We need a wafer transfer robot for the atmospheric front end of process tools: it takes 300 mm wafers out of carriers and hands them to a load lock, with the hand gripping by vacuum. The customer is a chip plant that runs its tools round the clock, with its own technicians, and pays for every repair. They want the controller inside the robot's own cabinet, electronics they can change with hand tools while the robot stays bolted in, and wear parts from catalogues. We'll build about 200 a year. It's a premium product: uptime comes before price.

It must carry 1.5 kg at the wrist, hand included, lift 400 mm at 300 mm/s, and turn at 360 degrees a second at each rotary joint. Reach is at least 670 mm from the main turning axis to the wrist axis, over at least 300 degrees. Drawn in and empty, the arm must turn inside a 500 mm radius. Keep the cabinet and its feet within 440 x 300 mm, the lowered wrist face under 900 mm, and the whole thing under 65 kg. Wafers go back within 0.1 mm, and nothing may shed dust or grease on them. The arm mustn't drop when power fails, and the robot joins the tool's two-channel stop. Power is 230 V through a C14 inlet, with 600 W for motion.

The tool has two rows of M8 threads 242 mm apart, at 72, 101 and 231 mm behind the main axis, with an 8 mm pin in each row at 121 mm. Existing hands use four M4 screws and a 3 and a 4 mm dowel on a 65 mm circle, and need vacuum and a sensor lead. We have milling, turning, sheet metal, welding and printing here, and outside suppliers for castings, forgings, extrusions, mouldings, springs, coatings, circuit boards and motion parts.

## Design

**1. What the wafer asks of the arm**

The worst case is 1.5 kg at full reach with the shoulder accelerating. I estimate 2.5 kg for the upper link, 4 kg for the lower link and 20 kg for the carriage with its drives.

- Lift: (20 + 4 + 2.5 + 1.5) x 9.81 = 275 N.
- Overturning moment at full reach: about 34 N m about the main axis.
- Shoulder: inertia is about 2.2 kg m², of which the payload gives 1.5 x 0.751² = 0.85. Reaching 6.28 rad/s in 0.7 s takes 2.2 x 6.28 / 0.7 = 20 N m.
- Elbow and wrist: about 9 and 1 N m, estimates still to be tested.

**2. Long reach from a small circle**

A single link of 670 mm would sweep 670 mm, and only 500 is allowed. A telescopic slide would fit, but its open rails would run beside the wafer. Two equal links fold over each other and need only rotary seals.

Each link is 379 mm between axes. With the elbow at 165 degrees, reach is 2 x 379 x sin 82.5° = 751 mm. Folded, the elbow end sweeps 379 + 58 = 437 mm. The cabinet's top is 40 mm lower over the electronics, so the drum under the elbow passes 8 mm above it.

**3. Motors stay in the cabinet**

Motors at the joints would save the nested tubes. But the wrist's motor and gear stand 57 + 35 = 92 mm high, and the upper link is 41 mm deep. Elbow and wrist drives out there would also add 0.84 x 0.379² + 0.53 x 0.751² = 0.42 kg m², about a fifth more.

So all three rotary motors ride on the lift carriage. They drive a mast and two tubes inside it, and belts in the links carry the motion on. Strain wave gears of 50:1 and belt grooves without backlash serve the 0.1 mm target.

| Axis | Needed | Rated / peak | Motor speed at target |
|---|---|---|---|
| Lift | 275 N | 700 / 2,100 N | 1,800 rpm |
| Shoulder | 20 N m | 34 / 67 N m | 60 x 50 x 80/44 = 5,455 rpm |
| Elbow | 9 N m | 9.6 / 27 N m | 60 x 50 x 44/32 = 4,125 rpm |
| Wrist | 1 N m | 3.5 / 8.3 N m | 3,000 rpm |

The rotary motors run to 6,000 rpm. The shoulder's gear bears 21 N m, which at 1:1 would barely cover the need; 44 to 80 teeth raise that to 38 N m.

The tightest belt is the elbow's, 15 mm wide. At peak it pulls 27 / 0.0414 = 652 N, and its teeth bear 15 x 44 = 660 N. The belt supplier must confirm that rating.

**4. A lift that neither droops nor drops**

A 16 mm ball screw of 10 mm lead has its motor built onto its lower end. The motor's 1.27 N m gives 1.27 x 2π x 0.9 / 0.010 = 718 N. Holding the load takes 275 x 0.010 / 2π = 0.44 N m, and the spring-applied brake holds 2 N m. A belt lift on a 40 mm pulley would need 5.5 N m.

Four blocks run on two size 20 rails. They stand only 60 mm apart in height. The screw bears the weight 105 mm behind the main axis, so with the arm pointing forwards the blocks take up to 34 + 275 x 0.105 = 63 N m, or 63 / 0.060 = 1,050 N on each pair. Play of 0.01 mm there would lower the wrist by about 0.14 mm, so the blocks are preloaded. Polyurethane buffers lie 3 mm beyond each end of the stroke.

The rails sit on an extruded 6063 spine with 6 mm walls, which also encloses the drives and takes the electronics' heat. Its rail seats and ends are milled. A base plate 19 mm thick closes it below, and a deck of 12.7 mm on two risers ties its tips above.

**5. Keeping tubes and belts true**

The mast is 100 mm across and turns in two 6820 bearings, with centres 97 mm apart. A shim sets their preload. Elbow and wrist each turn on a clamped angular contact pair, 71810 and 71808.

The motor belts run below their mounting flange and load it with 1,200 x 0.032 + 900 x 0.060 + 500 x 0.082 = 133 N m. The flange is therefore steel, 16 mm thick, with three times aluminium's stiffness. A bearing in each gear mount's neck takes much of the belt's load off the gear.

The links are pocketed from 6061 plate, with main walls of 4 mm below and 2.5 mm above. Castings would need the same bearing seats machined. Screwed lids close both links into boxes.

**6. When the controller loses the arm**

The drives normally stop the arm. For a runaway, the shoulder's stop collar slips at about 200 N m and takes 43 J in 12 degrees: 200 x 0.21 = 42 J. The elbow's stop slips at 1.2 kN and takes 7.5 J in about 6 mm. Rigid stops would pass that blow to links and bearings.

These sums leave out a motor that still pushes. At its peak the shoulder slips 43 / (200 - 67) = 0.32 rad, or 19 degrees. The elbow needs 7.5 / (1,200 - 27 / 0.0455) = 0.012 m, but its slot gives only 8 mm: a longer slot or a higher slip force must be worked out before release.

Two stop channels run to a safety relay. The drives brake at once; 0.3 s later two contactors in series open and the lift's brake closes.

**7. Lines through turning joints**

Motor cables, the hand's lead, vacuum tube and earth wire lie in a band 3 mm thick, which rolls at a radius of 27 mm between spine and carriage. The hand's lines rise inside the inner tube through a guide tube that turns with the lower link, and the shoulder's turn twists them there. They cross the pulleys in a duct and take the elbow's turn in a slack coil in the drum. Unions divide lead and tube into three lengths, so one can be replaced alone. Labyrinth rings close elbow and wrist, and nothing runs outside.

**8. Making 200 a year**

- Links, carriage, top plate, deck, lift housing and base: milled 6061, anodised. The steel motor flange is milled and nickel-plated. Bearing seats are bored with few re-clampings.
- Tubes, pulleys, hubs and elbow housing: turned from 6061; teeth are cut on the mill. Tooth faces are hard anodised.
- Elbow shaft and wrist spindle: turned from 303 stainless.
- Covers: 5052 sheet, 2.28 mm, laser-cut, bent where needed and powder-coated. The two tops are welded on before coating.
- Drum and duct: sintered PA12. Their hollow shapes need no mould.
- Seal rings: turned acetal.
- Bought: motors, gears, screw, rails, bearings, belts, rollers, drives, supplies, contactors, safety relay, valve, fan and connectors.

**9. Assembly and repair**

1. Fit rails to spine, and spine, brake and encoder to base. Build the lift motor on its screw and lower it over them.
2. Build the carriage on the bench with geared motors, tubes and belts. Tension the belts with the eccentrics, then tighten the mounts.
3. Run the carriage onto the rails, screw it to the ball nut, and add deck, electronics and covers.
4. Bolt on the lower link; add its pulleys, belts, duct and lids.
5. Add the upper link, its belt and hubs, then cap, lid and wrist flange. Pin and store the zeros.

A door over an opening of 158 x 580 mm bares the supplies, drives and control boards with the lift down. The lower lid lifts off with the arm unfolded and gives access to the belt rollers.

**10. Check against the brief**

- Payload 1.5 kg: met on the ratings of lift, shoulder and wrist with its centre on the wrist axis. The elbow has 9.6 N m against an estimated 9, so its ramp is to be tested; its peak of 27 N m covers short bursts. A hand whose weight lies further out must be accelerated more gently. Droop to be tested.
- Lift 400 mm at 300 mm/s: met; the stroke is 400 mm, and the motor's 400 W at 1.27 N m gives 315 rad/s, or 3,000 rpm, against 1,800.
- 360 degrees a second: met for each joint alone. Missed when shoulder and elbow turn the same way at full speed: the elbow motor limits their sum to 524 degrees a second. In a straight reach they turn opposite ways. The wrist motor likewise limits the sum of all three to 720. Before release the buyer must say whether the joints ever have to do this together; if so, both motors need lower gear ratios, and the elbow a stronger gear with room for it on the carriage.
- Reach and swing: met, 751 mm and 335 degrees.
- Folded radius: met, 437 mm.
- Cabinet and feet: met, 388 x 264 mm over door screws and ledges. The controller is inside, on a tray behind the door.
- Lowered wrist face: met, 808 mm at the bottom of the stroke and 805 mm on the buffers.
- Mass: met by estimate, 55.8 kg with lifting bracket.
- Placement within 0.1 mm, cleanliness and round-the-clock life: to be tested.
- Power failure: met; the lift is held by its brake. The rotary joints have none, but gravity does not turn them.
- Two-channel stop: provided; to be tested.
- 230 V, C14, 600 W for motion: met by the 48 V supply, 48 x 12.5 = 600 W. All four axes at once take 275 x 0.3 + (20 + 9 + 1) x 6.28 = 271 W before losses.
- Tool and hand interfaces: met as given. The base has M8 clearance holes in rows 242 mm apart, at 72, 101 and 231 mm, and 8 mm pin holes at 121 mm. The wrist has four M4 threads and 3 and 4 mm dowel holes on a 65 mm circle, with vacuum and sensor fittings.
- Repair on site: met for supplies, drives and control boards; the lamp board behind the connector panel can be changed only with the front cover off. Changing either belt in the lower link means taking off the upper link. That costs uptime and stays open: the time it takes must be worked out and put to the buyer.
- Wear parts from catalogues: met for bearings and rail blocks; the belts' lengths are to be confirmed with the supplier; missed for the ball screw, whose ends are machined to order. Before release the buyer must say whether finished screws from our own stock will do; if not, the lift needs a catalogue screw with finished ends and a motor coupled to it, and the height for both has to be worked out.
- Price: not costed.

Neither change that hangs on the buyer's answers is in the model yet: it still has the present gear ratios and elbow gear, and the ball screw with ends machined to order.

design.py (build123d, millimetres) builds the pieces and their assembly, and ends with product, the parts list, where each made piece names the folder of its shop programs. Its other words: bodies: what moves as one, the first standing still; joins: how the copies of a body hold; joints: a tree, each at 0 in the pose drawn; after: joints that move first; loose: taken away before the rest moves; stops: copies that meet at the end of a range; couples: gears, screws, belts and cables; cables: drawn only; order: each copy with the way it comes from, and how far; show: about six seconds of the product at work; stands: false if it is held, hung or bolted down; mounted: what a wall, door or bench holds; comes_out: pulls right out; yearly: how many are made in a year; spec: the ratings, loads, sizes and flows of such a product; drives: what moves each axis; tools: tool points with their payload; unit: two parts of one bought reducer or screw. Part 1 of 4:

FILE: design.py
"""Wafer transfer robot: a lift and a two-link arm with a wrist, and the controller in the cabinet.

The origin lies on the shoulder axis, under the base plate. Heights hold with the lift down.
"""

import math
from collections import namedtuple
from functools import cache

from build123d import *


# ---- Axes
LINK = 379                      # shoulder to elbow, and elbow to wrist
STROKE, OVERRUN = 400, 3        # working stroke, and from each end of it to a buffer
TRAVEL = STROKE + 2 * OVERRUN
SHOULDER_SWING, ELBOW_SWING, WRIST_SWING = 167.5, 165, 170      # to each side

# ---- Cabinet
SHEET, BEND = 2.28, 2.5         # covers and panel: thickness and inside radius
END_X, STEP_X, CORNER_X, NOSE_X = -300, -127, 60, 84
SIDE_Y, NOSE_Y, CORNER_BEND = 110, 52, 10
INNER_Y = SIDE_Y - SHEET
LOW_TOP, HIGH_TOP, SKIRT_Z = 656, 696, 2
SEAM_X, TOP_SEAM_X, JOG_Z, SEAM_GAP = -65, -6, 680, 0.8
SEAM_SCREW_X = (SEAM_X - 4.5, SEAM_X + 4.5)
SEAM_SCREW_Z = [38 + 153.5 * k for k in range(5)]
WINDOW_X, WINDOW_Z = (-292.5, -190), (235, 619)                         # its left edge stays clear of the bend
RETURN_X, REAR_SCREW_X, REAR_SCREW_Z = -274, -283, (60, 340, 620)       # far side
DOOR_Y, DOOR_Z, DOOR_LAP = (-70, 88), (56, 636), 10                     # opening in the end wall
DOOR_SCREWS = [(y, z) for y in (DOOR_Y[0] - DOOR_LAP / 2, DOOR_Y[1] + DOOR_LAP / 2) for z in (66, 346, 626)]
VENT_Y, VENT_Z, VENT = [14 * k for k in range(-4, 5)], 590, (4, 60)     # air inlet in the door
RING_D, RING_PCD, DECK_BORE = 148, 116, 108

# ---- Base, spine and deck
BASE_T, LEDGE_X, LEDGE_Y, LEDGE_HOLE_Y = 19, -30, 132, 121
BOLT_X, LEVEL_X, PIN_X = (-231, -101, -72), (-196, -85), (-121,)        # holes in the ledges
FAN_AT, FAN_PITCH, GUARD_T = (-252, 0), 71.5, 1.5
OUTLET_END, OUTLET_W, OUTLET_H = -210, 160, 14                          # air outlet under the base, as large as the inlet
DECK_T, RISER_H = 12.7, 35
DECK_Z = HIGH_TOP - SHEET - DECK_T
SPINE_TOP = DECK_Z - RISER_H
SPINE_BACK, SPINE_WALL, TIP_X, TIP_Y = -202, 6, (-74, -50), 75
BACK_IN, WALL_IN = SPINE_BACK + SPINE_WALL, INNER_Y - SPINE_WALL
TIP_HOLES = [(-65, 92), (-59, 81)]
SPINE_SCREWS = [(-65, 92), (-65, -92), (-174, -92), (-205, 99)]
SPINE_DOWELS = [(-59, 81), (-59, -81)]
LOOP_WINDOW_Y, LOOP_WINDOW_Z = (85, WALL_IN), (340, 404)
FLOOR_PORT, FLOOR_PORT_D, CABLE_HOLE_D = (70, 36), 20, 12               # y, z of the hole for the lift's cables; holes for cable bushes

# ---- Lift
RAIL_X, RAIL_Y, RAIL_Z, RAIL_LENGTH = -52, 85, 106, 540                 # size 20 profile rail
RAIL_HOLES = [20 + 60 * k for k in range(9)]
RAIL_SHOULDERS = (-RAIL_Y - 10, RAIL_Y + 11)                            # the front rail lies against its shoulder
BLOCK_X, BLOCK_Z, BLOCK_HOLES, BLOCK_SHOULDER, HEAD_ROOM = RAIL_X + 28, (147, 207), 32, 63.8, 10.2
FLANGE_Z, CARRIAGE_Z, CAP_Z, CAP_TOP = 106, 122, 232, 245
BUFFER_AT, BUFFER_D, BUFFER_H = [(6, 87), (6, -87)], 30, 15             # the arm clears the cabinet by 4 when these are touched
TOP_BUFFER_H = DECK_Z - CAP_TOP - TRAVEL                                # blocks and motors can go 8 further
SENSOR_X, SENSOR_Z = -82, (FLANGE_Z + OVERRUN - 1, CARRIAGE_Z + OVERRUN + STROKE + 1)       # the motor flange trips each 1 outside the stroke
CARRIAGE_D, WING_X, WING_Y, PLATE_BORE = 136, -8, 106, 116
PLATE_SCREWS = [(-16, 85), (-16, -85), (-56, 47), (-50, -53), (72.5, 0)]
RIB_END = (-105, 22)                                                    # the carriage's rib ends in a screw, between the motors
FLANGE_SCREWS = PLATE_SCREWS + [RIB_END]
PLATE_DOWELS = [(-16, 95), (-16, -95)]
CLAMP_X, CLAMP_SCREWS, CLAMP_T, CLAMP_Z, EAR_Y = -166, (-23, 23), 8, 315, 44
BAND_W, BAND_T = 39.6, 3                                                # the rolling band
LANES = (-16.3, -11.4, -6.5, -1.6, 3.3, 8.2, 12, 15.1, 18.2)            # three motors' power and encoder cables, the hand's lead, the vacuum tube, the earth wire
DROP_AT = [(-65, 63), (-55, 65)]                                        # unions of lead and tube in the motor flange

# ---- Lift drive: the motor is built on the end of the 16 mm ball screw
SCREW_AT, SCREW_LEAD, NUT_PCD, JOURNAL_D, TAIL_D = (-105, 71), 10, 38, 12, 10
LIFT_SIDE, LIFT_PILOT, LIFT_PCD, LIFT_Z, LIFT_TOP, LIFT_CAP_TOP, LIFT_CAP_PCD = 60, 58, 70, 16, 137, 143, 42
BRAKE_D, BRAKE_PCD, BRAKE_Z, TAIL_Z, ENCODER_Z, LOCK_NUT_Z, MAGNET_Z, ROTOR_Z = 52, 44, 14, 22, 42, 43, 50, 57
BRAKE_TURN, BRAKE_HEAD_Z, ENCODER_TURN, ENCODER_HEAD_Z = 30, 37, 90, 53         # each has three screws of its own: the first one's angle, the seat of their heads
ENCODER_PILOT, ENCODER_SOCKET = (32, 1.5), (8, 11, 7)
STATOR_D, STATOR_Z, LIFT_BEARING_Z, COLLAR_Z = 54, (66, 104), 115, 135
KEYS = {"Rotor key": (4, 25, JOURNAL_D, 85), "Brake key": (3, 12, TAIL_D, 31)}      # DIN 6885 A: width, length, shaft, height of the middle
LIFT_LEADS, LEAD_SLOT = {"motor": 61, "encoder": 49, "brake": 30}, (14, 65.5)       # heights of the leads; width and top of their slot in the housing

# ---- Bearings: bore, outside, width, grams
B6820, B6812, B6807, B6805, B6800 = (100, 125, 13, 310), (60, 78, 10, 105), (35, 47, 7, 29), (25, 37, 7, 22), (10, 19, 5, 5)
B6808, B71808, B71810, B7201 = (40, 52, 7, 33), (40, 52, 7, 31), (50, 65, 7, 51), (12, 32, 10, 36)

# ---- Nested tubes
MAST_D, MAST_BORE, MAST_Z, MAST_TOP, MAST_PCD, MAST_DOWEL = 100, 82.55, 112, 703, 91, 22.5
MIDDLE_D, MIDDLE_BORE, MIDDLE_Z, MIDDLE_TOP, MIDDLE_PCD = 63.5, 47.62, 99, 716, 54
INNER_D, INNER_BORE, INNER_Z, INNER_TOP, INNER_PCD = 38.1, 22.22, 89, 726, 28.5
GUIDE_D, GUIDE_Z, GUIDE_TOP, PULLEY_BORE = 15.88, 35, 747.8, 20         # the guide tube of the hand's lines
PILOT, LEAD_IN = 3, 0.5                 # depth of a tube in its pulley; chamfers
PLAY, MAST_PLAY = 0.02, 0.1             # of a spigot, and of the mast in its pulley
GRIP = 0.02                             # interference of a pressed bearing ring or locating pin
PIN_SHANK, PIN_HEAD, PIN_LAND = 6, 5, 0.2       # diamond pins; the lands' width is by the diameter
COLLAR_D, COLLAR_TOP = 106, 246         # the mast's collar over its upper bearing
STOP_COLLAR_D, STOP_COLLAR_H, STOP_SLIT, STOP_SCREW_AT = 121, 13, 3, (-55.5, 7)
DOG_R, DOG_W, DOG_ANGLE, DOG_MASTER_R, MAST_STOP_R = 71, 12, -20, 66, 70.5      # the stop pin stands opposite the dog
MASTER_D, MASTER_Z = 3, 177             # holes for the pin that sets an axis's zero; height of the shoulder's
SHIM_T, CLAMP_GAP, FLOAT = 0.46, 0.3, 0.5       # under the mast; between a clamp and its shaft's end; over a bearing that doesn't locate

# ---- Belts, HTD 5M: lower and upper face of each toothed rim
# Twelve teeth in mesh bear 44 N a mm of width. At the drives' peaks the belts pull 1052 N (shoulder, 25 wide), 771 (elbow motor, 20), 652 (elbow, 15) and 372 (wrist motor, 10).
BELT_PITCH, BELT_T, RIM = 5, 1.5, 2
GROOVE_D, GROOVE_DEPTH, TIP_R, TOOTH_LEAD_IN = 3, 2.1, 0.5, 0.8         # zero-backlash grooves: the belt's tooth, 3.05 wide, bears on both flanks
BIG, LARGE, MID, SMALL, LEAST, ROLLER_TEETH = 80, 52, 44, 32, 28, 18    # teeth
SHOULDER_LEVEL, ELBOW_LEVEL, WRIST_LEVEL = (77, 103), (52, 73), (35, 46)
LOWER_LEVEL, IDLER_LEVEL, UPPER_LEVEL = (716, 732), (736, 747), (771, 783)
# Two eccentric rollers inside each arm belt spread its runs. Their throw takes up 2 mm or more; as set, they stretch the elbow belt to 400 N and the others to 150 N.
Tensioner = namedtuple("Tensioner", "x y z wide turn teeth length")     # the screw on the +y side, its seat, the belt's width, the eccentric's direction, the pulleys, the belt
TENSIONERS = {"Elbow": Tensioner(-46, 38.8, 715, 15, 165, LARGE, 1020), "Idler": Tensioner(-70, 33, 735, 10, 170, MID, 980), "Wrist": Tensioner(47 - LINK, 30.3, 770.5, 10, 35, MID, 980)}
ECCENTRIC, ROLLER_POST, ROLLER_KEY = 2.5, 7, 4.5        # the last is from a roller's axis to the socket that turns its bush

# ---- Geared servo motors
# They stand so that no hub passes through another's belt, and clear each other by 1.5 or more wherever they are in their slots. Motors have the flanges, pilots and shafts of the 60 and 40 frames.
Servo = namedtuple("Servo", "away angle teeth level support gear_d gear_h case_pcd case_m out_d out_pcd out_m out_n side length pilot shaft shaft_l turn ears take_up aim")
SHOULDER = Servo(109, 202, MID, SHOULDER_LEVEL, B6808, 76, 40, 64, 4, 40, 27, 4, 6, 60, 70, 50, 14, 30, 0, (90, 229, 292), 58, 160)
ELBOW = Servo(155, 175.5, SMALL, ELBOW_LEVEL, B6807, 56, 35, 46, 3, 32, 21, 3, 6, 40, 69, 30, 8, 25, 0, (28, 150, 206), 348, 100)
WRIST = Servo(175.3, 195.5, LEAST, WRIST_LEVEL, B6805, 46, 35, 38, 3, 26, 16, 3, 4, 40, 57, 30, 8, 25, 22.5, (116, 283, 325), 45, 115)
MOUNT_T, MOUNT_SHIFT, GEAR_RATIO, ENCODER_H, MOTOR_FLANGE, GEAR_FLANGE = 7, 3, 50, 22, 7, 8
GEAR_Z = CARRIAGE_Z + MOUNT_T
OUTPUT_Z = GEAR_Z - 4
CAM_DEPTH, CAM_SCREW = 17, 8            # of the wave generator and its set screw, under the motor's flange
GUIDE_PCD = {MID: 52, SMALL: 38, LEAST: 31}     # screws of the belt guide rings
# An eccentric beside each mount pushes it outward, to 600, 450 and 250 N a run (by the note of the plucked run), and then backs its screws.
TAKE_UP_D, TAKE_UP_THROW, TAKE_UP_M, TAKE_UP_Z, TAKE_UP_THREAD = 13, 1.5, 8, 111, 9.5
TAKE_UP_CAM, TAKE_UP_TOP, TAKE_UP_KEY = (11.5, 17.5), 22.5, (5, 4)      # over its tip: the cam's faces, and its head; the socket's size and depth
KEY_HOLE_D = 8                          # in the deck, over the mounts' screws and eccentrics

# ---- Lower link and elbow
LID_T = 3.04
LOWER_Z, LOWER_TOP, LOWER_R, LOWER_ELBOW_R, LOWER_WALL = 700, 756, 62, 58, 4
LOWER_FLOOR, ELBOW_PAD, ELBOW_PAD_X, SHOULDER_PAD, SHOULDER_PAD_X = 704, 709, -276, 715, (-80, -120)
SHOULDER_HOLE, ELBOW_HOLE = 72, 61
LOWER_LID_X, ELBOW_LID_X, LOWER_LID_EDGE, LID_SEAM_R, LID_HOLE = (-20, -150, -300), -350, 4.5, 75, 78
DUCT_W, DUCT_X, DUCT_TOP, DUCT_SCREWS = 26, (1, -52), 752.7, [(-63, 8), (-63, -8)]      # the lines rise and fall at DUCT_X
LINE_Y, LINES_W = 2.4, 8.2              # lead and tube lie to each side of the earth wire; the width of their way
HOUSING_Z, HOUSING_TOP, HOUSING_D, HOUSING_PCD = 685, 702, 86, 77
SHAFT_Z, SHAFT_FLANGE, SHAFT_TOP, SHAFT_BORE = 686, 715, 787, 22
SHAFT_PCD, SHAFT_END_PCD, PULLEY_PCD, ELBOW_LUG_Z = 31, 36, 52, 709.5
LUG_R, LUG_ANGLE, SKIRT_D, PULLEY_DOWEL = 45.5, 180, 68, 30
ELBOW_STOP_R, STOP_T, STOP_SCREW_Y, STOP_SLIP = 60.5, 4.76, 6, 8                # the elbow's stop: its slot, and how far it slips each way
STOP_BAR, STOP_NOSE, STOP_FLANK = (-9.5, 6.5), (-21, 5.2), 23                   # from the slot: the bar's edges, a corner of the nose; the flanks' angle
SHAFT_SCREWS = (45, 90, 135, 225, 270, 315)
CLAMP_RING_Z, IDLER_BEARING_Z, IDLER_HOLE = 681, (738, 775), 76
LABYRINTH_D, LABYRINTH_Z, LABYRINTH_TOP = (80, 90), 751, 762.5                  # the groove under the upper link, and its ring
DRUM_H, DRUM_R, DRUM_FOOT_R, DRUM_REACH, DRUM_WALL = 36, 56, 50, 31, 2.5
DRUM_SCREWS, UNIONS_AT = [(28, 42), (28, -42), (58, 30), (58, -30)], [(-305, -5), (-305, 5)]
UNION_L, UNION_END, CLIP_X = 16, 7, (-150, -240)

# ---- Upper link and wrist
UPPER_Z, UPPER_TOP, UPPER_ELBOW_R, UPPER_R, UPPER_WALL = 759, 800, 52, 43, 2.5
UPPER_FLOOR, WRIST_PAD, WRIST_PAD_X, LEDGE_END_X = 761.5, 767, (-310, -60), 7 - LINK
UPPER_LID_X, UPPER_LID_EDGE, UPPER_BOSS = (-25, -113, -201, -289), 3.6, 2.6
GAUGE_PORT = (-229, 775)
HUB_Z, HUB_D, HUB_PCD, HUB_SCREWS, HUB_LID_SCREWS, HUB_DOWEL = 785, 96, 84, (100, 140, 180, 220, 260), (160, 200), 120
SPINDLE_Z, SPINDLE_D, SPINDLE_BORE, SPINDLE_PCD, WRIST_BEARING_Z = 765.5, 43.5, 18, 31, 773
WRIST_STOP_R, WRIST_HUB_TOP, WRIST_DOWEL = 29.5, 794, 230
WRIST_FACE, WRIST_D, WRIST_RECESS, WRIST_PCD = 805, 79, 56, 65
WRIST_RING_D, WRIST_HOLE, BOSS_D, BOSS_TOP, FITTING_Y = 84, 78, 22, 798, 4.5
BARB_Z, HAND_TAIL, RECESS_Z, BOND_HOLE_Z = 795, 8, 799, 792

# ---- Lifting bracket
BRACKET_X, BRACKET_T, BRACKET_TOP, BEAM_Z, TOE_Z = -107.5, 19, 866, 832, 734
BRACKET_SCREW_Y, EYE_TURN = 86, 70

# ---- Panel: places are x, z
PANEL_Y, PANEL_Z, PANEL_END = -104.5, (222, 632), -164
PANEL_SCREWS, PANEL_TIES, PANEL_TIE_Y = [(-172, z) for z in (240, 427, 614)], (245, 427, 609), -88
LAMPS = [(-281.5, 607 - 12 * k) for k in range(17)]
SLOT_AT, SLOT = (-204.5, 549), (20, 132)
D25_AT, D9_AT, SOCKET_AT, PORT_AT, INLET_AT = (-204.5, 581), (-204.5, 509), (-206, 458), (-205, 417), (-244, 271)
FUSE_AT, VACUUM_AT, BUTTONS_AT = (-277, 306), (-255, 306), [(-233, 306), (-211, 306)]
INLET_CUT, INLET_SCREWS, PORT_CUT = (58, 28), 72, (15, 21)
BOARD_T, PANEL_POSTS, POST_H = 1.6, [(-272, 624), (-225, 624), (-268, 410), (-226, 486)], 10
D_CONNECTORS = {"Tool connector": (D25_AT, 47, 38.5), "Stop connector": (D9_AT, 25, 16.5)}              # IEC 60807-3: place, between the jack posts, shell
D_PLATE_T, D_PLATE_Z, D_PLATE_W = 1.52, (479, 501, 619), (41, 28)       # the plate behind the slot; its foot is narrower
D_PLATE_STUDS = [(SLOT_AT[0] + u, z) for u in (-16, 16) for z in (604.5, 557.5, 509)]
JACK_D, JACK_PITCH = 2.85, 0.635                                        # 4-40 UNC
LAMP_BOARD = [(-289, 403), (-258, 403), (-258, 478), (-188, 478), (-188, 630), (-289, 630)]
LAMP_SOCKETS = {"lamps": (-262, 590, "XH6", 90), "tool": (-238, 575, "XH8", 90), "stop": (-250, 520, "XH5", 90), "pendant": (-232, 508, "PH4", 90)}

# ---- Electronics: places are y, z
TRAY_T, TRAY_Y, TRAY_Z, TRAY_WING = 4.76, (-60, 84), (48, 644), (-78, 205)
TRAY_X = SPINE_BACK - TRAY_T
TRAY_SCREWS, EARTH_AT = [(y, z) for y in (-52, 76) for z in (55, 385, 638)], [(y, 275) for y in (-44, -22, -55, 16, 40, 4, 76)]      # the mains' earth, one for each cover, one for the arm
EARTH_RUN_Z, TAB_H = 251, 11.5
Unit = namedtuple("Unit", "wide high deep places")
MAIN_SUPPLY, LOGIC_SUPPLY = Unit(90, 170, 40, [(-5, 155)]), Unit(36, 140, 50, [(64, 170)])
CONTACTOR, VALVE = Unit(44, 50, 55, [(-25, 325), (25, 325)]), Unit(20, 40, 35, [(68, 325)])
DRIVE = Unit(30, 90, 55, [(y, 460) for y in (-40, -5, 30, 65)])
RELAY, BATTERY = Unit(22.5, 100, 75, [(-64, 140)]), Unit(30, 20, 22, [(46, 382)])
BOARD, BOARD_HOLES, STANDOFF_H = (68, 100), [(u, v) for u in (-29, 29) for v in (-45, 45)], 12
MOTION_AT, IO_AT = (-24, 581), (50, 581)
# Sockets on a board: across, up, JST series and poles, turn. Each lead fits one socket of its board; only bus and pendant are alike, and they share their pin-out.
IO_SOCKETS = {"supply": (-27, -32, "VH2", 90), "sensors": (-27, -16, "XH4", 90), "valve": (-27, 0, "PH5", 90), "hand": (-27, 16, "XH3", 90), "fan": (-27, 32, "PH2", 90),
              "brake": (-14.5, -43, "XH2", 0), "drive": (0, -43, "PH4", 0), "coils": (14.5, -43, "PH6", 0), "release": (14, 43, "PH7", 0),
              "link": (27, -26, "PH8", 90), "stop": (27, 0, "XH5", 90), "tool": (27, 26, "XH8", 90), "relay": (-9, 43, "XH7", 0)}
MOTION_SOCKETS = {"link": (-27, -26, "PH8", 90), "bus": (10, -43, "XH4", 0), "port": (27, -16, "XH3", 90), "pendant": (27, 0, "XH4", 90), "lamps": (27, 26, "XH6", 90)}
Series = namedtuple("Series", "pitch ends wide high grams")     # ends: the length beyond the outer pins; grams: of a pole
JST = {"PH": Series(2, 3.9, 4.5, 6, 0.06), "XH": Series(2.5, 4.9, 5.75, 7, 0.1), "VH": Series(3.96, 3.9, 8.5, 9.4, 0.4)}

# ---- Standard holes
PITCH = {2.5: 0.45, 3: 0.5, 4: 0.7, 5: 0.8, 6: 1, 8: 1.25, 10: 1.5}
CLEARANCE = {2.5: 2.9, 3: 3.4, 4: 4.5, 5: 5.5, 6: 6.6, 8: 9}
COUNTERBORE = {3: 6, 4: 7.5, 5: 9.5, 6: 11}
WASHER_T = {4: 0.8, 5: 1}
UP, DOWN, LEFT, RIGHT, FRONT, BACK = (0, 0, 1), (0, 0, -1), (-1, 0, 0), (1, 0, 0), (0, -1, 0), (0, 1, 0)
ON, UNDER = (Align.CENTER, Align.CENTER, Align.MIN), (Align.CENTER, Align.CENTER, Align.MAX)

# ---- Earth of carriage and arm: each lug's toothed washer lies on a spot that is masked for the coating
Bond = namedtuple("Bond", "body at out heading")
BONDS = {"carriage in": Bond("carriage", (-67, 53, CARRIAGE_Z), UP, 270), "carriage out": Bond("carriage", (-67, 53, FLANGE_Z), DOWN, 0),
         "lower link in": Bond("lower link", (-305, 17, ELBOW_PAD), UP, 0), "lower link out": Bond("lower link", (-305, 17, LOWER_Z), DOWN, 180),
         "upper link in": Bond("upper link", (-55, 14, WRIST_PAD), UP, 180), "upper link out": Bond("upper link", (-55, -14, WRIST_PAD), UP, 45),
         "wrist": Bond("wrist", (0, -23.7, RECESS_Z), UP, 160)}
BOND_WASHER, BOND_LUG, BOND_BARREL, BOND_DEPTH = 0.6, 0.5, (9, 1.4), 5         # thicknesses; the barrel's mouth, along and up; the thread


# ======================================================================== Features

Feature = namedtuple("Feature", "kind d spots way depth more")
FEATURES = []       # the schedule of holes, seats, teeth and turned sections that the shop works from


def polar(r, angle, about=(0, 0)):
    return about[0] + r * math.cos(math.radians(angle)), about[1] + r * math.sin(math.radians(angle))


def ring(pcd, count, start=0, about=(0, 0)):
    return [polar(pcd / 2, start + 360 * k / count, about) for k in range(count)]


def level(points, z):
    return [(x, y, z) for x, y in points]


def facing(spots, out):
    """A place at each spot, with its z axis along out."""
    return [Plane(spot, x_dir=(0, 1, 0) if abs(out[0]) > 0.9 else (1, 0, 0), z_dir=out).location for spot in spots]


def sink(d, spots, way, depth, cone=None):
    """Takes out a cylinder, or a 90 degree cone from the diameter cone down to d."""
    with Locations(*facing(spots, -Vector(way) if isinstance(way, Vector) else tuple(-v for v in way))):
        if cone:
            Cone(d / 2, cone / 2, (cone - d) / 2, align=UNDER, mode=Mode.SUBTRACT)
        else:
            Cylinder(d / 2, depth, align=UNDER, mode=Mode.SUBTRACT)


def drilled(d, spots, way, depth):
    FEATURES.append(Feature("drill", d, spots, way, depth, {}))
    sink(d, spots, way, depth)


def tapped(m, spots, way, depth, through=False, pitch=None):
    pitch = pitch or PITCH[m]
    FEATURES.append(Feature("tap", m, spots, way, depth, {"through": through, "pitch": pitch}))
    sink(m, spots, way, depth)
    if not through:
        sink(m - pitch, spots, way, depth + 3 * pitch)


def reamed(d, spots, way, depth, through=False):
    FEATURES.append(Feature("ream", d, spots, way, depth, {"through": through}))
    sink(d, spots, way, depth + (0 if through else 0.8))


def counterbored(m, spots, way, depth, head):
    FEATURES.append(Feature("counterbore", CLEARANCE[m], spots, way, depth, {"d": COUNTERBORE[m], "depth": head}))
    sink(CLEARANCE[m], spots, way, depth)
    sink(COUNTERBORE[m], spots, way, head)


def countersunk(m, spots, way, depth):
    """For an ISO 10642 head."""
    FEATURES.append(Feature("countersink", CLEARANCE[m], spots, way, depth, {"d": 2.24 * m}))
    sink(CLEARANCE[m], spots, way, depth)
    sink(CLEARANCE[m], spots, way, 0, cone=2.24 * m)


def seat(d, spot, way, depth):
    """A bored seat with its lead-in."""
    FEATURES.append(Feature("seat", d, [spot], way, depth, {}))
    sink(d, [spot], way, depth)
    sink(d, [spot], way, 0, cone=d + 2 * LEAD_IN)


def stepped_section(z0, outside, inside, sharp=()):
    """Half section (r, z) of a round piece that starts at z0, from (diameter, height up to which it runs); edges are chamfered, but not those on or beside the diameters in sharp."""
    def side(steps):
        points = [(d / 2, z - z0) for (d, top), low in zip(steps, [z0] + [s[1] for s in steps]) for z in (low, top)]
        for k in range(1, len(points) - 1, 2):
            if 0 < points[k + 1][0] - points[k][0] < 0.2:       # a ramp leads onto a press seat
                points[k] = (points[k][0], points[k][1] - 1)
            elif 0 < points[k][0] - points[k + 1][0] < 0.2:
                points[k + 1] = (points[k + 1][0], points[k + 1][1] + 1)
        return points
    corners = side(outside) + side(inside or [(0, outside[-1][1])])[::-1]
    section = []
    for a, b, c in zip(corners[-1:] + corners, corners, corners[1:] + corners[:1]):
        la, lc = math.dist(a, b), math.dist(b, c)
        convex = (b[0] - a[0]) * (c[1] - b[1]) - (b[1] - a[1]) * (c[0] - b[0]) > la * lc / 2
        size = LEAD_IN if min(la, lc) >= 2.4 else 0.3
        if convex and b[0] > 0 and min(la, lc) > 0.9 and not any(2 * p[0] in sharp and math.dist(p, b) < 3 for p in (a, b, c)):
            section += [tuple(q + (p - q) * size / length for p, q in zip(end, b)) for end, length in ((a, la), (c, lc))]
        else:
            section.append(b)
    return section


def turned(z0, outside, inside=(), sharp=()):
    FEATURES.append(Feature("turn", 0, [], UP, 0, {"z0": z0, "outside": outside, "inside": inside}))
    with BuildSketch(Plane.XZ) as section:
        Polygon(*stepped_section(z0, outside, inside, sharp), align=None)
    revolve(section.sketch, Axis.Z)


def tip_d(teeth):
    """Outside diameter of an HTD 5M pulley."""
    return round(teeth * BELT_PITCH / math.pi - 1.14, 1)


def rim_d(teeth):
    return round(tip_d(teeth) + 5)


def tip_angle(teeth):
    """From the middle of a groove to the centre of the radius at its tip."""
    groove, corner = tip_d(teeth) / 2 - GROOVE_DEPTH + GROOVE_D / 2, tip_d(teeth) / 2 - TIP_R
    return math.degrees(math.acos((groove ** 2 + corner ** 2 - (GROOVE_D / 2 + TIP_R) ** 2) / (2 * groove * corner)))


def tooth_outline(teeth):
    """HTD 5M: round grooves that open through a radius into each tip."""
    tips, apart = tip_d(teeth) / 2, tip_angle(teeth)
    groove, corner = tips - GROOVE_DEPTH + GROOVE_D / 2, tips - TIP_R       # where their centres lie
    edges = []
    for k in range(teeth):
        angle, half = 360 * k / teeth, 180 / teeth
        flanks = []
        for side in (angle - apart, angle + apart):
            centre = Vector(polar(corner, side))
            out, inward = centre.normalized(), (Vector(polar(groove, angle)) - centre).normalized()
            flanks.append([centre + way * TIP_R for way in (out, (out + inward).normalized(), inward)])
        edges += [Edge.make_three_point_arc(*arc) for arc in (flanks[0], (flanks[0][2], polar(tips - GROOVE_DEPTH, angle), flanks[1][2]), flanks[1][::-1],
                                                              (flanks[1][0], polar(tips, angle + half), polar(tips, angle + 2 * half - apart)))]
    return Face(Wire(edges))


def toothed(teeth, free_end, way, width):
    """Cuts a rim's teeth from its free end, where they have a lead-in, up to its flange."""
    tips, along = tip_d(teeth) / 2, way[2]
    FEATURES.append(Feature("teeth", GROOVE_D, level(ring(2 * (tips - GROOVE_DEPTH) + GROOVE_D, teeth), free_end), way, width, {"teeth": teeth}))
    with BuildSketch(Plane.XY.offset(free_end)) as waste:
        Circle(rim_d(teeth) / 2 + 1)
        add(tooth_outline(teeth), mode=Mode.SUBTRACT)
    extrude(waste.sketch, width, dir=way, mode=Mode.SUBTRACT)
    with BuildSketch(Plane.XZ) as lead_in:
        Polygon((tips - TOOTH_LEAD_IN, free_end), (tips + 1, free_end), (tips + 1, free_end + along * (TOOTH_LEAD_IN + 1)), align=None)
    revolve(lead_in.sketch, Axis.Z, mode=Mode.SUBTRACT)


def wrap(*circles):
    """The face inside a band laid anticlockwise round circles (x, y, r); one with a negative radius presses on it from outside."""
    touch = []
    for (x, y, r), (u, v, s) in zip(circles, circles[1:] + circles[:1]):
        normal = math.degrees(math.atan2(v - y, u - x) - math.acos((r - s) / math.hypot(u - x, v - y)))
        touch.append((normal, polar(r, normal, (x, y)), polar(s, normal, (u, v))))
    edges = []
    for (x, y, r), (before, _, start), (after, end, onward) in zip(circles, touch[-1:] + touch, touch):
        sweep = (after - before) % math.copysign(360, r)
        edges += [Edge.make_three_point_arc(start, polar(r, before + sweep / 2, (x, y)), end), Edge.make_line(end, onward)]
    return Face(Wire(edges))


def rounded_path(corners, closed=True):
    """Lines and arcs through corners (x, y) or (x, y, radius)."""
    points, ends, edges = [Vector(c[:2]) for c in corners], [], []
    for k, (corner, b) in enumerate(zip(corners, points)):
        if len(corner) < 3 or not corner[2]:
            ends.append((b, None, b))
            continue
        back, on = (points[k - 1] - b).normalized(), (points[(k + 1) % len(points)] - b).normalized()
        half = math.radians(back.get_angle(on)) / 2
        run = corner[2] / math.tan(half)
        ends.append((b + back * run, b + (back + on).normalized() * (corner[2] / math.sin(half) - corner[2]), b + on * run))
    for k, (start, middle, end) in enumerate(ends):
        if middle is not None:
            edges.append(Edge.make_three_point_arc(start, middle, end))
        if closed or k + 1 < len(ends):
            edges.append(Edge.make_line(end, ends[(k + 1) % len(ends)][0]))
    return Wire(edges)


def outline(*corners):
    face = Face(rounded_path(corners))
    return face if face.normal_at().Z > 0 else -face


def strip_corners(path, depth):
    """The corners of a bent sheet, depth under the face that path follows; path is (x, y, inside radius), with the metal to its left."""
    points, corners = [Vector(p[:2]) for p in path], []
    ways = [(b - a).normalized() for a, b in zip(points, points[1:])]
    for k, point in enumerate(points):
        before, after = ways[max(k - 1, 0)], ways[min(k, len(ways) - 1)]
        inward = Vector(0, 0, 1).cross(before + after) / (1 + before.dot(after))
        radius = 0 if len(path[k]) < 3 else path[k][2] + (SHEET - depth if before.cross(after).Z > 0 else depth)
        corners.append((*tuple(point + inward * depth)[:2], radius))
    return corners


def strip(path):
    return outline(*strip_corners(path, 0), *strip_corners(path, SHEET)[::-1])


def hollow_corners(sketch):
    """The vertices at which a sketch's outer edge turns inward."""
    face = sketch.face()
    def turns_in(v):
        return sum(face.is_inside(Vector(*polar(0.2, a + 7, (v.X, v.Y)), v.Z)) for a in range(0, 360, 10)) > 19
    return [v for v in face.outer_wire().vertices() if turns_in(v)]


def servo_at(servo):
    return polar(servo.away, servo.angle)


def ear_places(servo):
    return [polar(servo.gear_d / 2 + 7, angle) for angle in servo.ears]


def take_up_at(servo):
    """The stem of a mount's eccentric. The cam is at the middle of its throw, and turning it clockwise tightens the belt."""
    return polar(TAKE_UP_THROW, servo.take_up + 90, polar((servo.gear_d + TAKE_UP_D) / 2, servo.take_up, servo_at(servo)))


def neck_z(servo):
    """The lower end of a mount's neck and of its bearing, just over the pulley's flange."""
    return servo.level[1] + RIM + 1


def neck_d(servo):
    return servo.support[1] + 6


def dowel_angle(servo):
    """The pin hole of a gear's output flange lies between two screws."""
    return 180 / servo.out_n


def output_dowel(servo):
    return polar(servo.out_pcd / 2, dowel_angle(servo))


def motor_holes(servo):
    """Screw size and places on the 60 and 40 mm motor flanges."""
    return (4, ring(70, 4, 45)) if servo.side == 60 else (3, ring(46, 4, 45))


def bond_holes(z0, *names, through=0):
    """Threads for the earth lugs of a piece that starts at z0."""
    for name in names:
        _, (x, y, z), out, _ = BONDS[name]
        tapped(3, [(x, y, z - z0)], tuple(-v for v in out), through or BOND_DEPTH, through=bool(through))


def both_sides(points):
    return [(x, s * y) for x, y in points for s in (1, -1)]


def edge_places(xs, r_near, r_far, edge):
    """Screw places at edge inside both flanks of a link."""
    return both_sides([(x, r_near + (r_near - r_far) * x / LINK - edge) for x in xs])


def ear_holes(unit):
    return [(0, s * (unit.high / 2 + 5)) for s in (1, -1)]


def tensioner_screws(name):
    return both_sides([TENSIONERS[name][:2]])


def roller_centres(name):
    return both_sides([polar(ECCENTRIC, TENSIONERS[name].turn, TENSIONERS[name][:2])])


def roller_h(wide):
    return wide + 4.3


ELBOW_AT = (-LINK, 0)
ELBOW_STOP_AT, ELBOW_MASTER_AT = (ELBOW_STOP_R - LINK, 0), polar(LUG_R, LUG_ANGLE, ELBOW_AT)
ELBOW_STOP_SCREWS, MAST_STOP_AT = both_sides([(ELBOW_STOP_AT[0], STOP_SCREW_Y)]), polar(MAST_STOP_R, DOG_ANGLE + 180)
LOWER_LID_SCREWS = edge_places(LOWER_LID_X, LOWER_R, LOWER_ELBOW_R, LOWER_LID_EDGE) + both_sides([polar(LOWER_R - LOWER_LID_EDGE, 45)])
ELBOW_LID_SCREWS = edge_places([ELBOW_LID_X], LOWER_R, LOWER_ELBOW_R, LOWER_LID_EDGE) + both_sides([polar(LOWER_ELBOW_R - LOWER_LID_EDGE, 135, ELBOW_AT)])
WALL_SCREWS = edge_places(UPPER_LID_X, UPPER_R, UPPER_ELBOW_R, UPPER_LID_EDGE)
UPPER_LID_SCREWS = WALL_SCREWS + [polar(HUB_PCD / 2, a, ELBOW_AT) for a in HUB_LID_SCREWS]
MOUNT_SCREWS = [(x + servo_at(s)[0], y + servo_at(s)[1]) for s in (SHOULDER, ELBOW, WRIST) for x, y in ear_places(s)]
TAKE_UPS = [take_up_at(s) for s in (SHOULDER, ELBOW, WRIST)]
JACK_POSTS = [(x, z + s * apart / 2) for (x, z), apart, _ in D_CONNECTORS.values() for s in (1, -1)]
UNIT_SCREWS = [(y, z + v) for unit in (MAIN_SUPPLY, LOGIC_SUPPLY, CONTACTOR, VALVE, DRIVE, RELAY, BATTERY) for y, z in unit.places for _, v in ear_holes(unit)]
BOARD_POSTS = [(y - u, z + v) for y, z in (MOTION_AT, IO_AT) for u, v in BOARD_HOLES]
FAN_SCREWS = ring(FAN_PITCH * math.sqrt(2), 4, 45, FAN_AT)
INLET_HOLES, FITTINGS_AT = [(INLET_AT[0] + s * INLET_SCREWS / 2, INLET_AT[1]) for s in (1, -1)], [FUSE_AT, VACUUM_AT, *BUTTONS_AT]
PANEL_BACK, D_FLANGE = PANEL_Y + SHEET, POST_H - SHEET - D_PLATE_T
HALF_GAP = SEAM_GAP / 2

# bent sheets, by the face that shows
FRONT_PATH = [(RETURN_X, INNER_Y), (END_X, INNER_Y, BEND), (END_X, -SIDE_Y, BEND), (TOP_SEAM_X - HALF_GAP, -SIDE_Y)]
TOP_PATH = [(TOP_SEAM_X - HALF_GAP, HIGH_TOP), (STEP_X, HIGH_TOP, BEND), (STEP_X, LOW_TOP, BEND), (END_X, LOW_TOP)]
NOSE_PATH = [(SEAM_X + HALF_GAP, -SIDE_Y), (CORNER_X, -SIDE_Y, CORNER_BEND), (CORNER_X, -NOSE_Y, BEND), (NOSE_X, -NOSE_Y, BEND),
             (NOSE_X, NOSE_Y, BEND), (CORNER_X, NOSE_Y, BEND), (CORNER_X, SIDE_Y, CORNER_BEND), (SEAM_X + HALF_GAP, SIDE_Y)]
PANEL_PATH = [(END_X + SHEET, PANEL_TIE_Y + 9), (END_X + SHEET, PANEL_Y, BEND), (PANEL_END, PANEL_Y)]

SPINE_SECTION = [(TIP_X[1], -INNER_Y), (TIP_X[1], -TIP_Y), (TIP_X[0] + 8, -TIP_Y), (TIP_X[0], -TIP_Y - 8), (TIP_X[0], -WALL_IN), (-152, -WALL_IN), (BACK_IN, -58),
                 (BACK_IN, WALL_IN), (TIP_X[0], WALL_IN), (TIP_X[0], TIP_Y + 8), (TIP_X[0] + 8, TIP_Y), (TIP_X[1], TIP_Y), (TIP_X[1], INNER_Y),
                 (-214, INNER_Y), (-214, 90), (SPINE_BACK, 90), (SPINE_BACK, -61), (-183, -80), (-183, PANEL_BACK), (PANEL_END + 1, PANEL_BACK), (PANEL_END + 1, -INNER_Y)]


# ======================================================================== Frame

def outlet_plan():
    """The channel that leads the fan's air out at the end of the base.."""
    return outline(*[(x, s * OUTLET_W / 2, 10) for x, s in ((END_X - 12, -1), (OUTLET_END, -1), (OUTLET_END, 1), (END_X - 12, 1))])


def make_base_plate():
    with BuildPart() as plate:
        with BuildSketch():
            half = [(END_X, -LEDGE_Y, 2), (LEDGE_X, -LEDGE_Y, 2), (LEDGE_X, -98, 8.5), (CORNER_X - 5, -98, 8), (CORNER_X - 5, 7 - NOSE_Y, 8.5), (NOSE_X - 5, 7 - NOSE_Y, 4)]
            add(outline(*half, *[(x, -y, r) for x, y, r in half[::-1]]))
            with Locations(FAN_AT):
                Circle(38, mode=Mode.SUBTRACT)      # the fan blows down through it
        extrude(amount=BASE_T)
        extrude(outlet_plan(), OUTLET_H, mode=Mode.SUBTRACT)
        ledge = lambda xs: level(both_sides([(x, LEDGE_HOLE_Y) for x in xs]), BASE_T)
        drilled(CLEARANCE[8], ledge(BOLT_X), DOWN, BASE_T)
        tapped(8, ledge(LEVEL_X), DOWN, BASE_T, through=True)       # levelling screws
        reamed(8, ledge(PIN_X), DOWN, BASE_T, through=True)
        tapped(4, level(FAN_SCREWS, BASE_T), DOWN, BASE_T - OUTLET_H, through=True)
        seat(LIFT_PILOT, (*SCREW_AT, BASE_T), DOWN, BASE_T - LIFT_Z)
        seat(BRAKE_D + PLAY, (*SCREW_AT, LIFT_Z), DOWN, LIFT_Z - BRAKE_Z)
        tapped(3, level(ring(BRAKE_PCD, 3, BRAKE_TURN, SCREW_AT), BRAKE_Z), DOWN, 9)
        reamed(5, level(SPINE_DOWELS, BASE_T), DOWN, 8)
        counterbored(6, level(SPINE_SCREWS + BUFFER_AT, 0), UP, BASE_T, 9)
        counterbored(5, level(ring(LIFT_PCD, 4, 45, SCREW_AT), 0), UP, BASE_T, 7)
    return plate.part


def make_spine():
    """An extruded channel round the drives."""
    length = SPINE_TOP - BASE_T
    with BuildPart() as spine:
        with BuildSketch():
            add(outline(*SPINE_SECTION))
        extrude(amount=length)
        with Locations((RAIL_X, sum(RAIL_SHOULDERS) / 2, 0)):       # rail seats
            Box(5, RAIL_SHOULDERS[1] - RAIL_SHOULDERS[0], length, align=(Align.MIN, Align.CENTER, Align.MIN), mode=Mode.SUBTRACT)
        with BuildSketch(Plane.YZ.offset(BACK_IN)):
            with Locations((sum(LOOP_WINDOW_Y) / 2, sum(LOOP_WINDOW_Z) / 2 - BASE_T)):
                RectangleRounded(LOOP_WINDOW_Y[1] - LOOP_WINDOW_Y[0], LOOP_WINDOW_Z[1] - LOOP_WINDOW_Z[0], 5)
        extrude(amount=-20, mode=Mode.SUBTRACT)
        drilled(FLOOR_PORT_D, [(SPINE_BACK, FLOOR_PORT[0], FLOOR_PORT[1] - BASE_T)], RIGHT, SPINE_WALL)
        tapped(4, [(SPINE_BACK, y, z - BASE_T) for y, z in TRAY_SCREWS], RIGHT, SPINE_WALL, through=True)
        tapped(5, [(RAIL_X, s * RAIL_Y, RAIL_Z + z - BASE_T) for s in (1, -1) for z in RAIL_HOLES], LEFT, 11)
        for s in (1, -1):
            tapped(3, [(x, s * INNER_Y, z - BASE_T) for x in SEAM_SCREW_X for z in SEAM_SCREW_Z[:-1]], (0, -s, 0), 7)
        tapped(3, [(x, PANEL_BACK, z - BASE_T) for x, z in PANEL_SCREWS], BACK, 7)
        tapped(3, [(CLAMP_X + u, INNER_Y, CLAMP_Z - BASE_T) for u in CLAMP_SCREWS], FRONT, SPINE_WALL, through=True)
        tapped(3, [(SENSOR_X, -INNER_Y, z + v - BASE_T) for z in SENSOR_Z for v in (-8, -15)], BACK, SPINE_WALL, through=True)
        tapped(6, level(SPINE_SCREWS, 0), UP, 12)
        reamed(5, level(SPINE_DOWELS, 0), UP, 9)
        tapped(5, level(both_sides(TIP_HOLES), length), DOWN, 11)
    return spine.part


def make_deck_riser():
    """Stands on a tip of the spine."""
    with BuildPart() as riser:
        with BuildSketch():
            with Locations((sum(TIP_X) / 2, (TIP_Y + INNER_Y) / 2)):
                RectangleRounded(TIP_X[1] - TIP_X[0], INNER_Y - TIP_Y, 1)
        extrude(amount=RISER_H)
        drilled(CLEARANCE[5], level(TIP_HOLES, RISER_H), DOWN, RISER_H)
        high = SEAM_SCREW_Z[-1] - SPINE_TOP
        tapped(3, [(x, INNER_Y, z) for x in SEAM_SCREW_X for z in (high, RISER_H - high)], FRONT, 7)
    return riser.part


def make_deck():
    """Ties the spine's tips, and takes the shoulder ring, the lifting bracket and the ball screw's end bearing. Its screws are tightened with the lift up, and its notch and holes then let a key reach the motor belts' take-up.."""
    rear, notch = STEP_X + 6, STEP_X + 15
    with BuildPart() as deck:
        with BuildSketch():
            half = [(rear, -104, 5), (25, -104, 10), (50, -52, 20), (72, -25, 20)]
            add(outline(*half, *[(x, -y, r) for x, y, r in half[::-1]], (rear, 42, 5), (notch, 33, 10), (notch, 0, 10), (rear, -9, 5)))
            Circle(DECK_BORE / 2, mode=Mode.SUBTRACT)
        extrude(amount=DECK_T)
        counterbored(5, level(both_sides(TIP_HOLES), DECK_T), DOWN, DECK_T, 6)
        tapped(6, level(BUFFER_AT + both_sides([(BRACKET_X, BRACKET_SCREW_Y)]), DECK_T), DOWN, DECK_T, through=True)
        tapped(3, level(ring(RING_PCD, 4, 45), DECK_T), DOWN, 7)
        drilled(KEY_HOLE_D, level([p for p in MOUNT_SCREWS + TAKE_UPS if p[0] > notch], DECK_T), DOWN, DECK_T)
        seat(B6800[1], (*SCREW_AT, 0), UP, B6800[2] + 1)
    return deck.part


def make_shoulder_ring():
    """Closes the gap round the mast, flush with the cabinet's top."""
    z0, top = DECK_Z + 3, DECK_Z + DECK_T
    with BuildPart() as seal:
        turned(z0, [(DECK_BORE - 1, top), (RING_D, HIGH_TOP)], [(MAST_D + 1, HIGH_TOP)])
        countersunk(3, level(ring(RING_PCD, 4, 45), HIGH_TOP - z0), DOWN, HIGH_TOP - top)
    return seal.part


def make_buffer_post():
    high = FLANGE_Z - BUFFER_H - BASE_T
    with BuildPart() as post:
        turned(0, [(20, high)])
        tapped(6, [(0, 0, 0)], UP, 13)
        tapped(6, [(0, 0, high)], DOWN, 13)
    return post.part


def make_loop_clamp():
    """Presses the rolling band against the spine or the motor flange.."""
    with BuildPart() as clamp:
        Box(2 * CLAMP_SCREWS[1] + 8, 16, CLAMP_T, align=ON)
        Box(BAND_W, 16, BAND_T - 0.2, align=ON, mode=Mode.SUBTRACT)
        drilled(CLEARANCE[3], [(u, 0, 0) for u in CLAMP_SCREWS], UP, CLAMP_T)
    return clamp.part


LIFT_BORES = [(STATOR_D + 1, STATOR_Z[0]), (STATOR_D + 2 * PLAY, STATOR_Z[1]), (STATOR_D - 3, LIFT_BEARING_Z - 5)]     # from below: diameter, up to


def lift_plan():
    with BuildSketch() as plan:
        RectangleRounded(LIFT_SIDE, LIFT_SIDE, 5)
    return plan.sketch


def lead_slot():
    """Open at the housing's foot, so that the housing goes down past the leads."""
    wide, top = LEAD_SLOT
    with BuildSketch(Plane.YZ.offset(-LIFT_SIDE / 2)) as slot:
        SlotOverall(2 * (top - LIFT_Z - CLAMP_GAP), wide, rotation=90)
    return slot.sketch


def make_lift_housing():
    """Stands in its seat in the base, over brake and encoder. It holds the stator, and the pair of bearings that carries the ball screw.."""
    z0 = LIFT_Z + CLAMP_GAP
    z = lambda height: height - z0
    with BuildPart() as housing:
        extrude(Pos(0, 0, z(BASE_T)) * lift_plan(), LIFT_TOP - BASE_T)
        Cylinder((LIFT_PILOT - PLAY) / 2, z(BASE_T), align=ON)
        for d, top in LIFT_BORES:
            sink(d, [(0, 0, 0)], UP, z(top))
        drilled(28, [(0, 0, z(LIFT_TOP))], DOWN, LIFT_TOP - LIFT_BORES[-1][1])
        seat(B7201[1], (0, 0, z(LIFT_TOP)), DOWN, LIFT_TOP - LIFT_BEARING_Z)
        tapped(4, level(ring(LIFT_CAP_PCD, 4, 45), z(LIFT_TOP)), DOWN, 12)
        tapped(5, level(ring(LIFT_PCD, 4, 45), z(BASE_T)), UP, 10)
        extrude(lead_slot(), 5, dir=RIGHT, mode=Mode.SUBTRACT)
    return housing.part


def make_lift_cap():
    """Its spigot clamps the outer rings of the ball screw's bearings.."""
    face = LIFT_TOP + CLAMP_GAP
    with BuildPart() as cap:
        turned(COLLAR_Z, [(B7201[1] - PLAY, face), (LIFT_SIDE - 6, LIFT_CAP_TOP)], [(26, LIFT_TOP + 1), (17, LIFT_CAP_TOP)])
        countersunk(4, level(ring(LIFT_CAP_PCD, 4, 45), LIFT_CAP_TOP - COLLAR_Z), DOWN, LIFT_CAP_TOP - face)
    return cap.part


# ======================================================================== Covers

def side_wall():
    """The long side of the box, seen from the front: it follows the stepped top and the seam."""
    return outline((END_X - 1, BASE_T), (SEAM_X - HALF_GAP, BASE_T), (SEAM_X - HALF_GAP, JOG_Z + HALF_GAP, 5 + HALF_GAP), (TOP_SEAM_X - HALF_GAP, JOG_Z + HALF_GAP, 3 - HALF_GAP),
                   *strip_corners(TOP_PATH, SHEET)[:-1], (END_X - 1, LOW_TOP - SHEET))

def make_front_cover():
    with BuildPart() as cover:
        extrude(strip(FRONT_PATH), HIGH_TOP)
        with BuildSketch(Plane.XZ):
            add(side_wall())
        extrude(amount=2 * SIDE_Y, both=True, mode=Mode.INTERSECT)
        with BuildSketch(Plane.XZ.offset(INNER_Y)):
            with Locations((sum(WINDOW_X) / 2, sum(WINDOW_Z) / 2)):
                RectangleRounded(WINDOW_X[1] - WINDOW_X[0], WINDOW_Z[1] - WINDOW_Z[0], 2)
        extrude(amount=SHEET, mode=Mode.SUBTRACT)
        with BuildSketch(Plane.YZ.offset(END_X)):
            with Locations((sum(DOOR_Y) / 2, sum(DOOR_Z) / 2)):
                RectangleRounded(DOOR_Y[1] - DOOR_Y[0], DOOR_Z[1] - DOOR_Z[0], 5)
        extrude(amount=SHEET, mode=Mode.SUBTRACT)
        drilled(4.2, [(END_X, y, z) for y, z in DOOR_SCREWS], RIGHT, SHEET)                 # clinch nuts
        drilled(CLEARANCE[3], [(SEAM_SCREW_X[0], -SIDE_Y, z) for z in SEAM_SCREW_Z], BACK, SHEET)
        drilled(CLEARANCE[3], [(END_X, PANEL_TIE_Y, z) for z in PANEL_TIES], RIGHT, SHEET)
        drilled(4.2, [(REAR_SCREW_X, INNER_Y, z) for z in REAR_SCREW_Z], FRONT, SHEET)      # clinch nuts
    return cover.part


def make_service_door():
    """Lies on the end wall, facing the tray: with it off, a straight driver reaches every unit and board. Its x is the product's -y.."""
    with BuildPart() as door:
        with BuildSketch():
            with Locations((-sum(DOOR_Y) / 2, sum(DOOR_Z) / 2)):
                RectangleRounded(DOOR_Y[1] - DOOR_Y[0] + 2 * DOOR_LAP, DOOR_Z[1] - DOOR_Z[0] + 2 * DOOR_LAP, 5)
            with Locations(*[(-y, VENT_Z) for y in VENT_Y]):
                SlotOverall(VENT[1], VENT[0], rotation=90, mode=Mode.SUBTRACT)
        extrude(amount=SHEET)
        drilled(CLEARANCE[3], [(-y, z, SHEET) for y, z in DOOR_SCREWS], DOWN, SHEET)
    return door.part


def make_rear_cover():
    with BuildPart() as cover:
        with BuildSketch():
            add(side_wall())
            with Locations((END_X + SHEET, 0)):
                Rectangle(10, 2 * HIGH_TOP, align=(Align.MAX, Align.CENTER), mode=Mode.SUBTRACT)
        extrude(amount=SHEET)
        drilled(CLEARANCE[3], [(SEAM_SCREW_X[0], z, 0) for z in SEAM_SCREW_Z] + [(REAR_SCREW_X, z, 0) for z in REAR_SCREW_Z], UP, SHEET)
    return cover.part


def make_box_top():
    with BuildPart() as top:
        with BuildSketch(Plane.XZ):
            add(strip(TOP_PATH))
        extrude(amount=SIDE_Y, both=True)
        fillet(top.edges().filter_by(Axis.Z).group_by(Axis.X)[0], BEND + SHEET)
        with Locations((0, 0, HIGH_TOP)):
            Cylinder(RING_D / 2 + 1, SHEET, align=UNDER, mode=Mode.SUBTRACT)
        drilled(9, level(both_sides([(BRACKET_X, BRACKET_SCREW_Y)]), HIGH_TOP), DOWN, SHEET)
    return top.part


def make_nose_cover():
    with BuildPart() as cover:
        extrude(strip(NOSE_PATH), HIGH_TOP)
        with BuildSketch(Plane.XZ):
            add(outline((SEAM_X + HALF_GAP, BASE_T), (LEDGE_X + 1, BASE_T), (LEDGE_X + 1, SKIRT_Z), (NOSE_X + 1, SKIRT_Z), (NOSE_X + 1, HIGH_TOP - SHEET),
                        (TOP_SEAM_X + HALF_GAP, HIGH_TOP - SHEET), (TOP_SEAM_X + HALF_GAP, JOG_Z - HALF_GAP, 3 + HALF_GAP), (SEAM_X + HALF_GAP, JOG_Z - HALF_GAP, 5 - HALF_GAP)))
        extrude(amount=2 * SIDE_Y, both=True, mode=Mode.INTERSECT)
        for s in (1, -1):
            drilled(CLEARANCE[3], [(SEAM_SCREW_X[1], s * SIDE_Y, z) for z in SEAM_SCREW_Z], (0, -s, 0), SHEET)
    return cover.part


def make_nose_top():
    with BuildPart() as top:
        with BuildSketch():
            add(outline((TOP_SEAM_X + HALF_GAP, -SIDE_Y), *strip_corners(NOSE_PATH, 0)[1:-1], (TOP_SEAM_X + HALF_GAP, SIDE_Y)))
            Circle(RING_D / 2 + 1, mode=Mode.SUBTRACT)
        extrude(amount=SHEET)
    return top.part


def make_panel():
    on_face = lambda points: [(x, PANEL_Y, z) for x, z in points]
    with BuildPart() as panel:
        with BuildSketch(Plane.XY.offset(PANEL_Z[0])):
            add(strip(PANEL_PATH))
        extrude(amount=PANEL_Z[1] - PANEL_Z[0])
        with BuildSketch(Plane.XZ.offset(-PANEL_Y)):
            with Locations(SLOT_AT):
                RectangleRounded(*SLOT, 5)
            with Locations(PORT_AT):
                Rectangle(*PORT_CUT)
            with Locations(INLET_AT):
                RectangleRounded(*INLET_CUT, 2)
        extrude(amount=-SHEET, mode=Mode.SUBTRACT)
        reamed(3, on_face(LAMPS + D_PLATE_STUDS), BACK, SHEET, through=True)
        drilled(4.2, on_face(PANEL_POSTS), BACK, SHEET)
        drilled(CLEARANCE[3], on_face(PANEL_SCREWS), BACK, SHEET)
        drilled(4.2, on_face(INLET_HOLES), BACK, SHEET)         # clinch nuts
        drilled(12.2, on_face(FITTINGS_AT), BACK, SHEET)
        drilled(16.2, on_face([SOCKET_AT]), BACK, SHEET)
        drilled(4.2, [(END_X + SHEET, PANEL_TIE_Y, z) for z in PANEL_TIES], RIGHT, SHEET)       # clinch nuts
    return panel.part


def d_outline(shell, more=0):
    """The shell of a D connector, or with more the cut-out that takes its plug."""
    wide, long, r = 4 + more, shell / 2 + more, 2 + more
    return outline((wide, -long, r), (wide, long, r), (-wide, long - 1.4, r), (-wide, 1.4 - long, r))


def make_connector_plate():
    """The dark ground of the panel's slot. The jack posts clamp both D connectors to it, so that no plug or cable loads the board."""
    (foot, step, top), (wide, narrow), x = D_PLATE_Z, D_PLATE_W, SLOT_AT[0]
    with BuildPart() as plate:
        with BuildSketch():
            side = [(narrow / 2, foot), (narrow / 2, step), (wide / 2, step), (wide / 2, top)]
            add(outline(*[(x + u, z, 2) for u, z in side], *[(x - u, z, 2) for u, z in side[::-1]]))
            for at, _, shell in D_CONNECTORS.values():
                add(Pos(at) * d_outline(shell, 1.4), mode=Mode.SUBTRACT)
        extrude(amount=D_PLATE_T)
        drilled(CLEARANCE[3], level(D_PLATE_STUDS, D_PLATE_T), DOWN, D_PLATE_T)
        drilled(3.1, level(JACK_POSTS, D_PLATE_T), DOWN, D_PLATE_T)
    return plate.part


def make_tray():
    """Carries the electronics, and leads their heat into the spine. Its x is the product's -y.."""
    on_top = lambda points: [(-y, z, TRAY_T) for y, z in points]
    with BuildPart() as tray:
        with BuildSketch():
            corners = [(TRAY_Y[1], TRAY_Z[0]), (TRAY_WING[0], TRAY_Z[0]), TRAY_WING, (TRAY_Y[0], TRAY_WING[1]), (TRAY_Y[0], TRAY_Z[1]), (TRAY_Y[1], TRAY_Z[1])]
            add(outline(*[(-y, z, 4) for y, z in corners]))
        extrude(amount=TRAY_T)
        drilled(CLEARANCE[4], on_top(TRAY_SCREWS), DOWN, TRAY_T)
        drilled(4.2, on_top(BOARD_POSTS), DOWN, TRAY_T)
        tapped(4, on_top(UNIT_SCREWS + EARTH_AT), DOWN, TRAY_T, through=True)
    return tray.part


def plain_board():
    with BuildPart() as board:
        with BuildSketch():
            RectangleRounded(*BOARD, 2)
            with Locations(*BOARD_HOLES):
                Circle(1.6, mode=Mode.SUBTRACT)
        extrude(amount=BOARD_T)
    return board.part


def make_motion_board():
    """The motion processor.."""
    return plain_board()


def make_io_board():
    """Inputs, outputs and the stop circuit.."""
    u, v, kind, turn = IO_SOCKETS["supply"]
    with BuildPart() as board:
        add(plain_board())
        drilled(1.7, level(ring(header(kind)[0].pitch, 2, turn, (u, v)), BOARD_T), DOWN, BOARD_T)      # pins of the JST VH header
    return board.part


def make_lamp_board():
    """Carries the lamps, and takes the pins of the two D connectors.."""
    with BuildPart() as board:
        with BuildSketch():
            add(outline(*[(x, z, 2) for x, z in LAMP_BOARD]))
            with Locations(*PANEL_POSTS):
                Circle(1.6, mode=Mode.SUBTRACT)
        extrude(amount=BOARD_T)
    return board.part


# ======================================================================== Carriage

def carriage_plan():
    with BuildSketch() as plan:
        Circle(CARRIAGE_D / 2)
        with Locations((BLOCK_X - 1, 0)):
            Rectangle(WING_X - BLOCK_X + 1, 2 * WING_Y, align=(Align.MIN, Align.CENTER))
        with Locations(*PLATE_SCREWS[2:]):
            Circle(7)
        add(wrap((0, 0, 7), (*RIB_END, 7)))
        fillet(hollow_corners(plan), 8.5)
    return plan.sketch


def make_carriage():
    """The mast's preload draws the outer rings of both its bearings against the land between their seats. The two wings take the rail blocks, and the rib holds the motor flange up against the belts."""
    high = CAP_Z - CARRIAGE_Z
    with BuildPart() as carriage:
        extrude(carriage_plan(), high)
        with Locations(*[(BLOCK_X, s * (BLOCK_SHOULDER + 30), 0) for s in (1, -1)]):      # seats of the blocks
            Box(30, 60, high, align=(Align.MAX, Align.CENTER, Align.MIN), mode=Mode.SUBTRACT)
        sink(PLATE_BORE + 1, [(0, 0, high)], DOWN, high)
        reamed(MASTER_D, [(PLATE_SCREWS[-1][0] + 7, 0, MASTER_Z - CARRIAGE_Z)], LEFT, 21, through=True)
        for z, way, d, screws in ((high, DOWN, B6820[1], PLATE_SCREWS), (0, UP, B6820[1] - GRIP, FLANGE_SCREWS)):
            sink(d, [(0, 0, z)], way, B6820[2])
            sink(d, [(0, 0, z)], way, 0, cone=d + 2 * LEAD_IN)
            tapped(5, level(screws, z), way, 11)
            reamed(4, level(PLATE_DOWELS, z), way, 7)
        spots = lambda y: [(s * y, z - CARRIAGE_Z) for s in (1, -1) for z in BLOCK_Z]
        drilled(CLEARANCE[5], [(BLOCK_X, y, z) for y, z in spots(RAIL_Y - BLOCK_HOLES / 2) + spots(RAIL_Y + BLOCK_HOLES / 2)], RIGHT, WING_X - BLOCK_X)
        sink(HEAD_ROOM, [(WING_X, y, z) for y, z in spots(RAIL_Y - BLOCK_HOLES / 2)], RIGHT, 50)      # room for the inner heads
    return carriage.part


NOSE_SIDE = [(BLOCK_X, -72, 6.5), (BLOCK_X, -103, 4), (22, -103, 6), (22, -70, 10), (50, -50, 20), (80, -13, 8),
             (80, 13, 8), (50, 50, 20), (22, 70, 10), (22, 103, 6), (BLOCK_X, 103, 4), (BLOCK_X, 72, 6.5)]
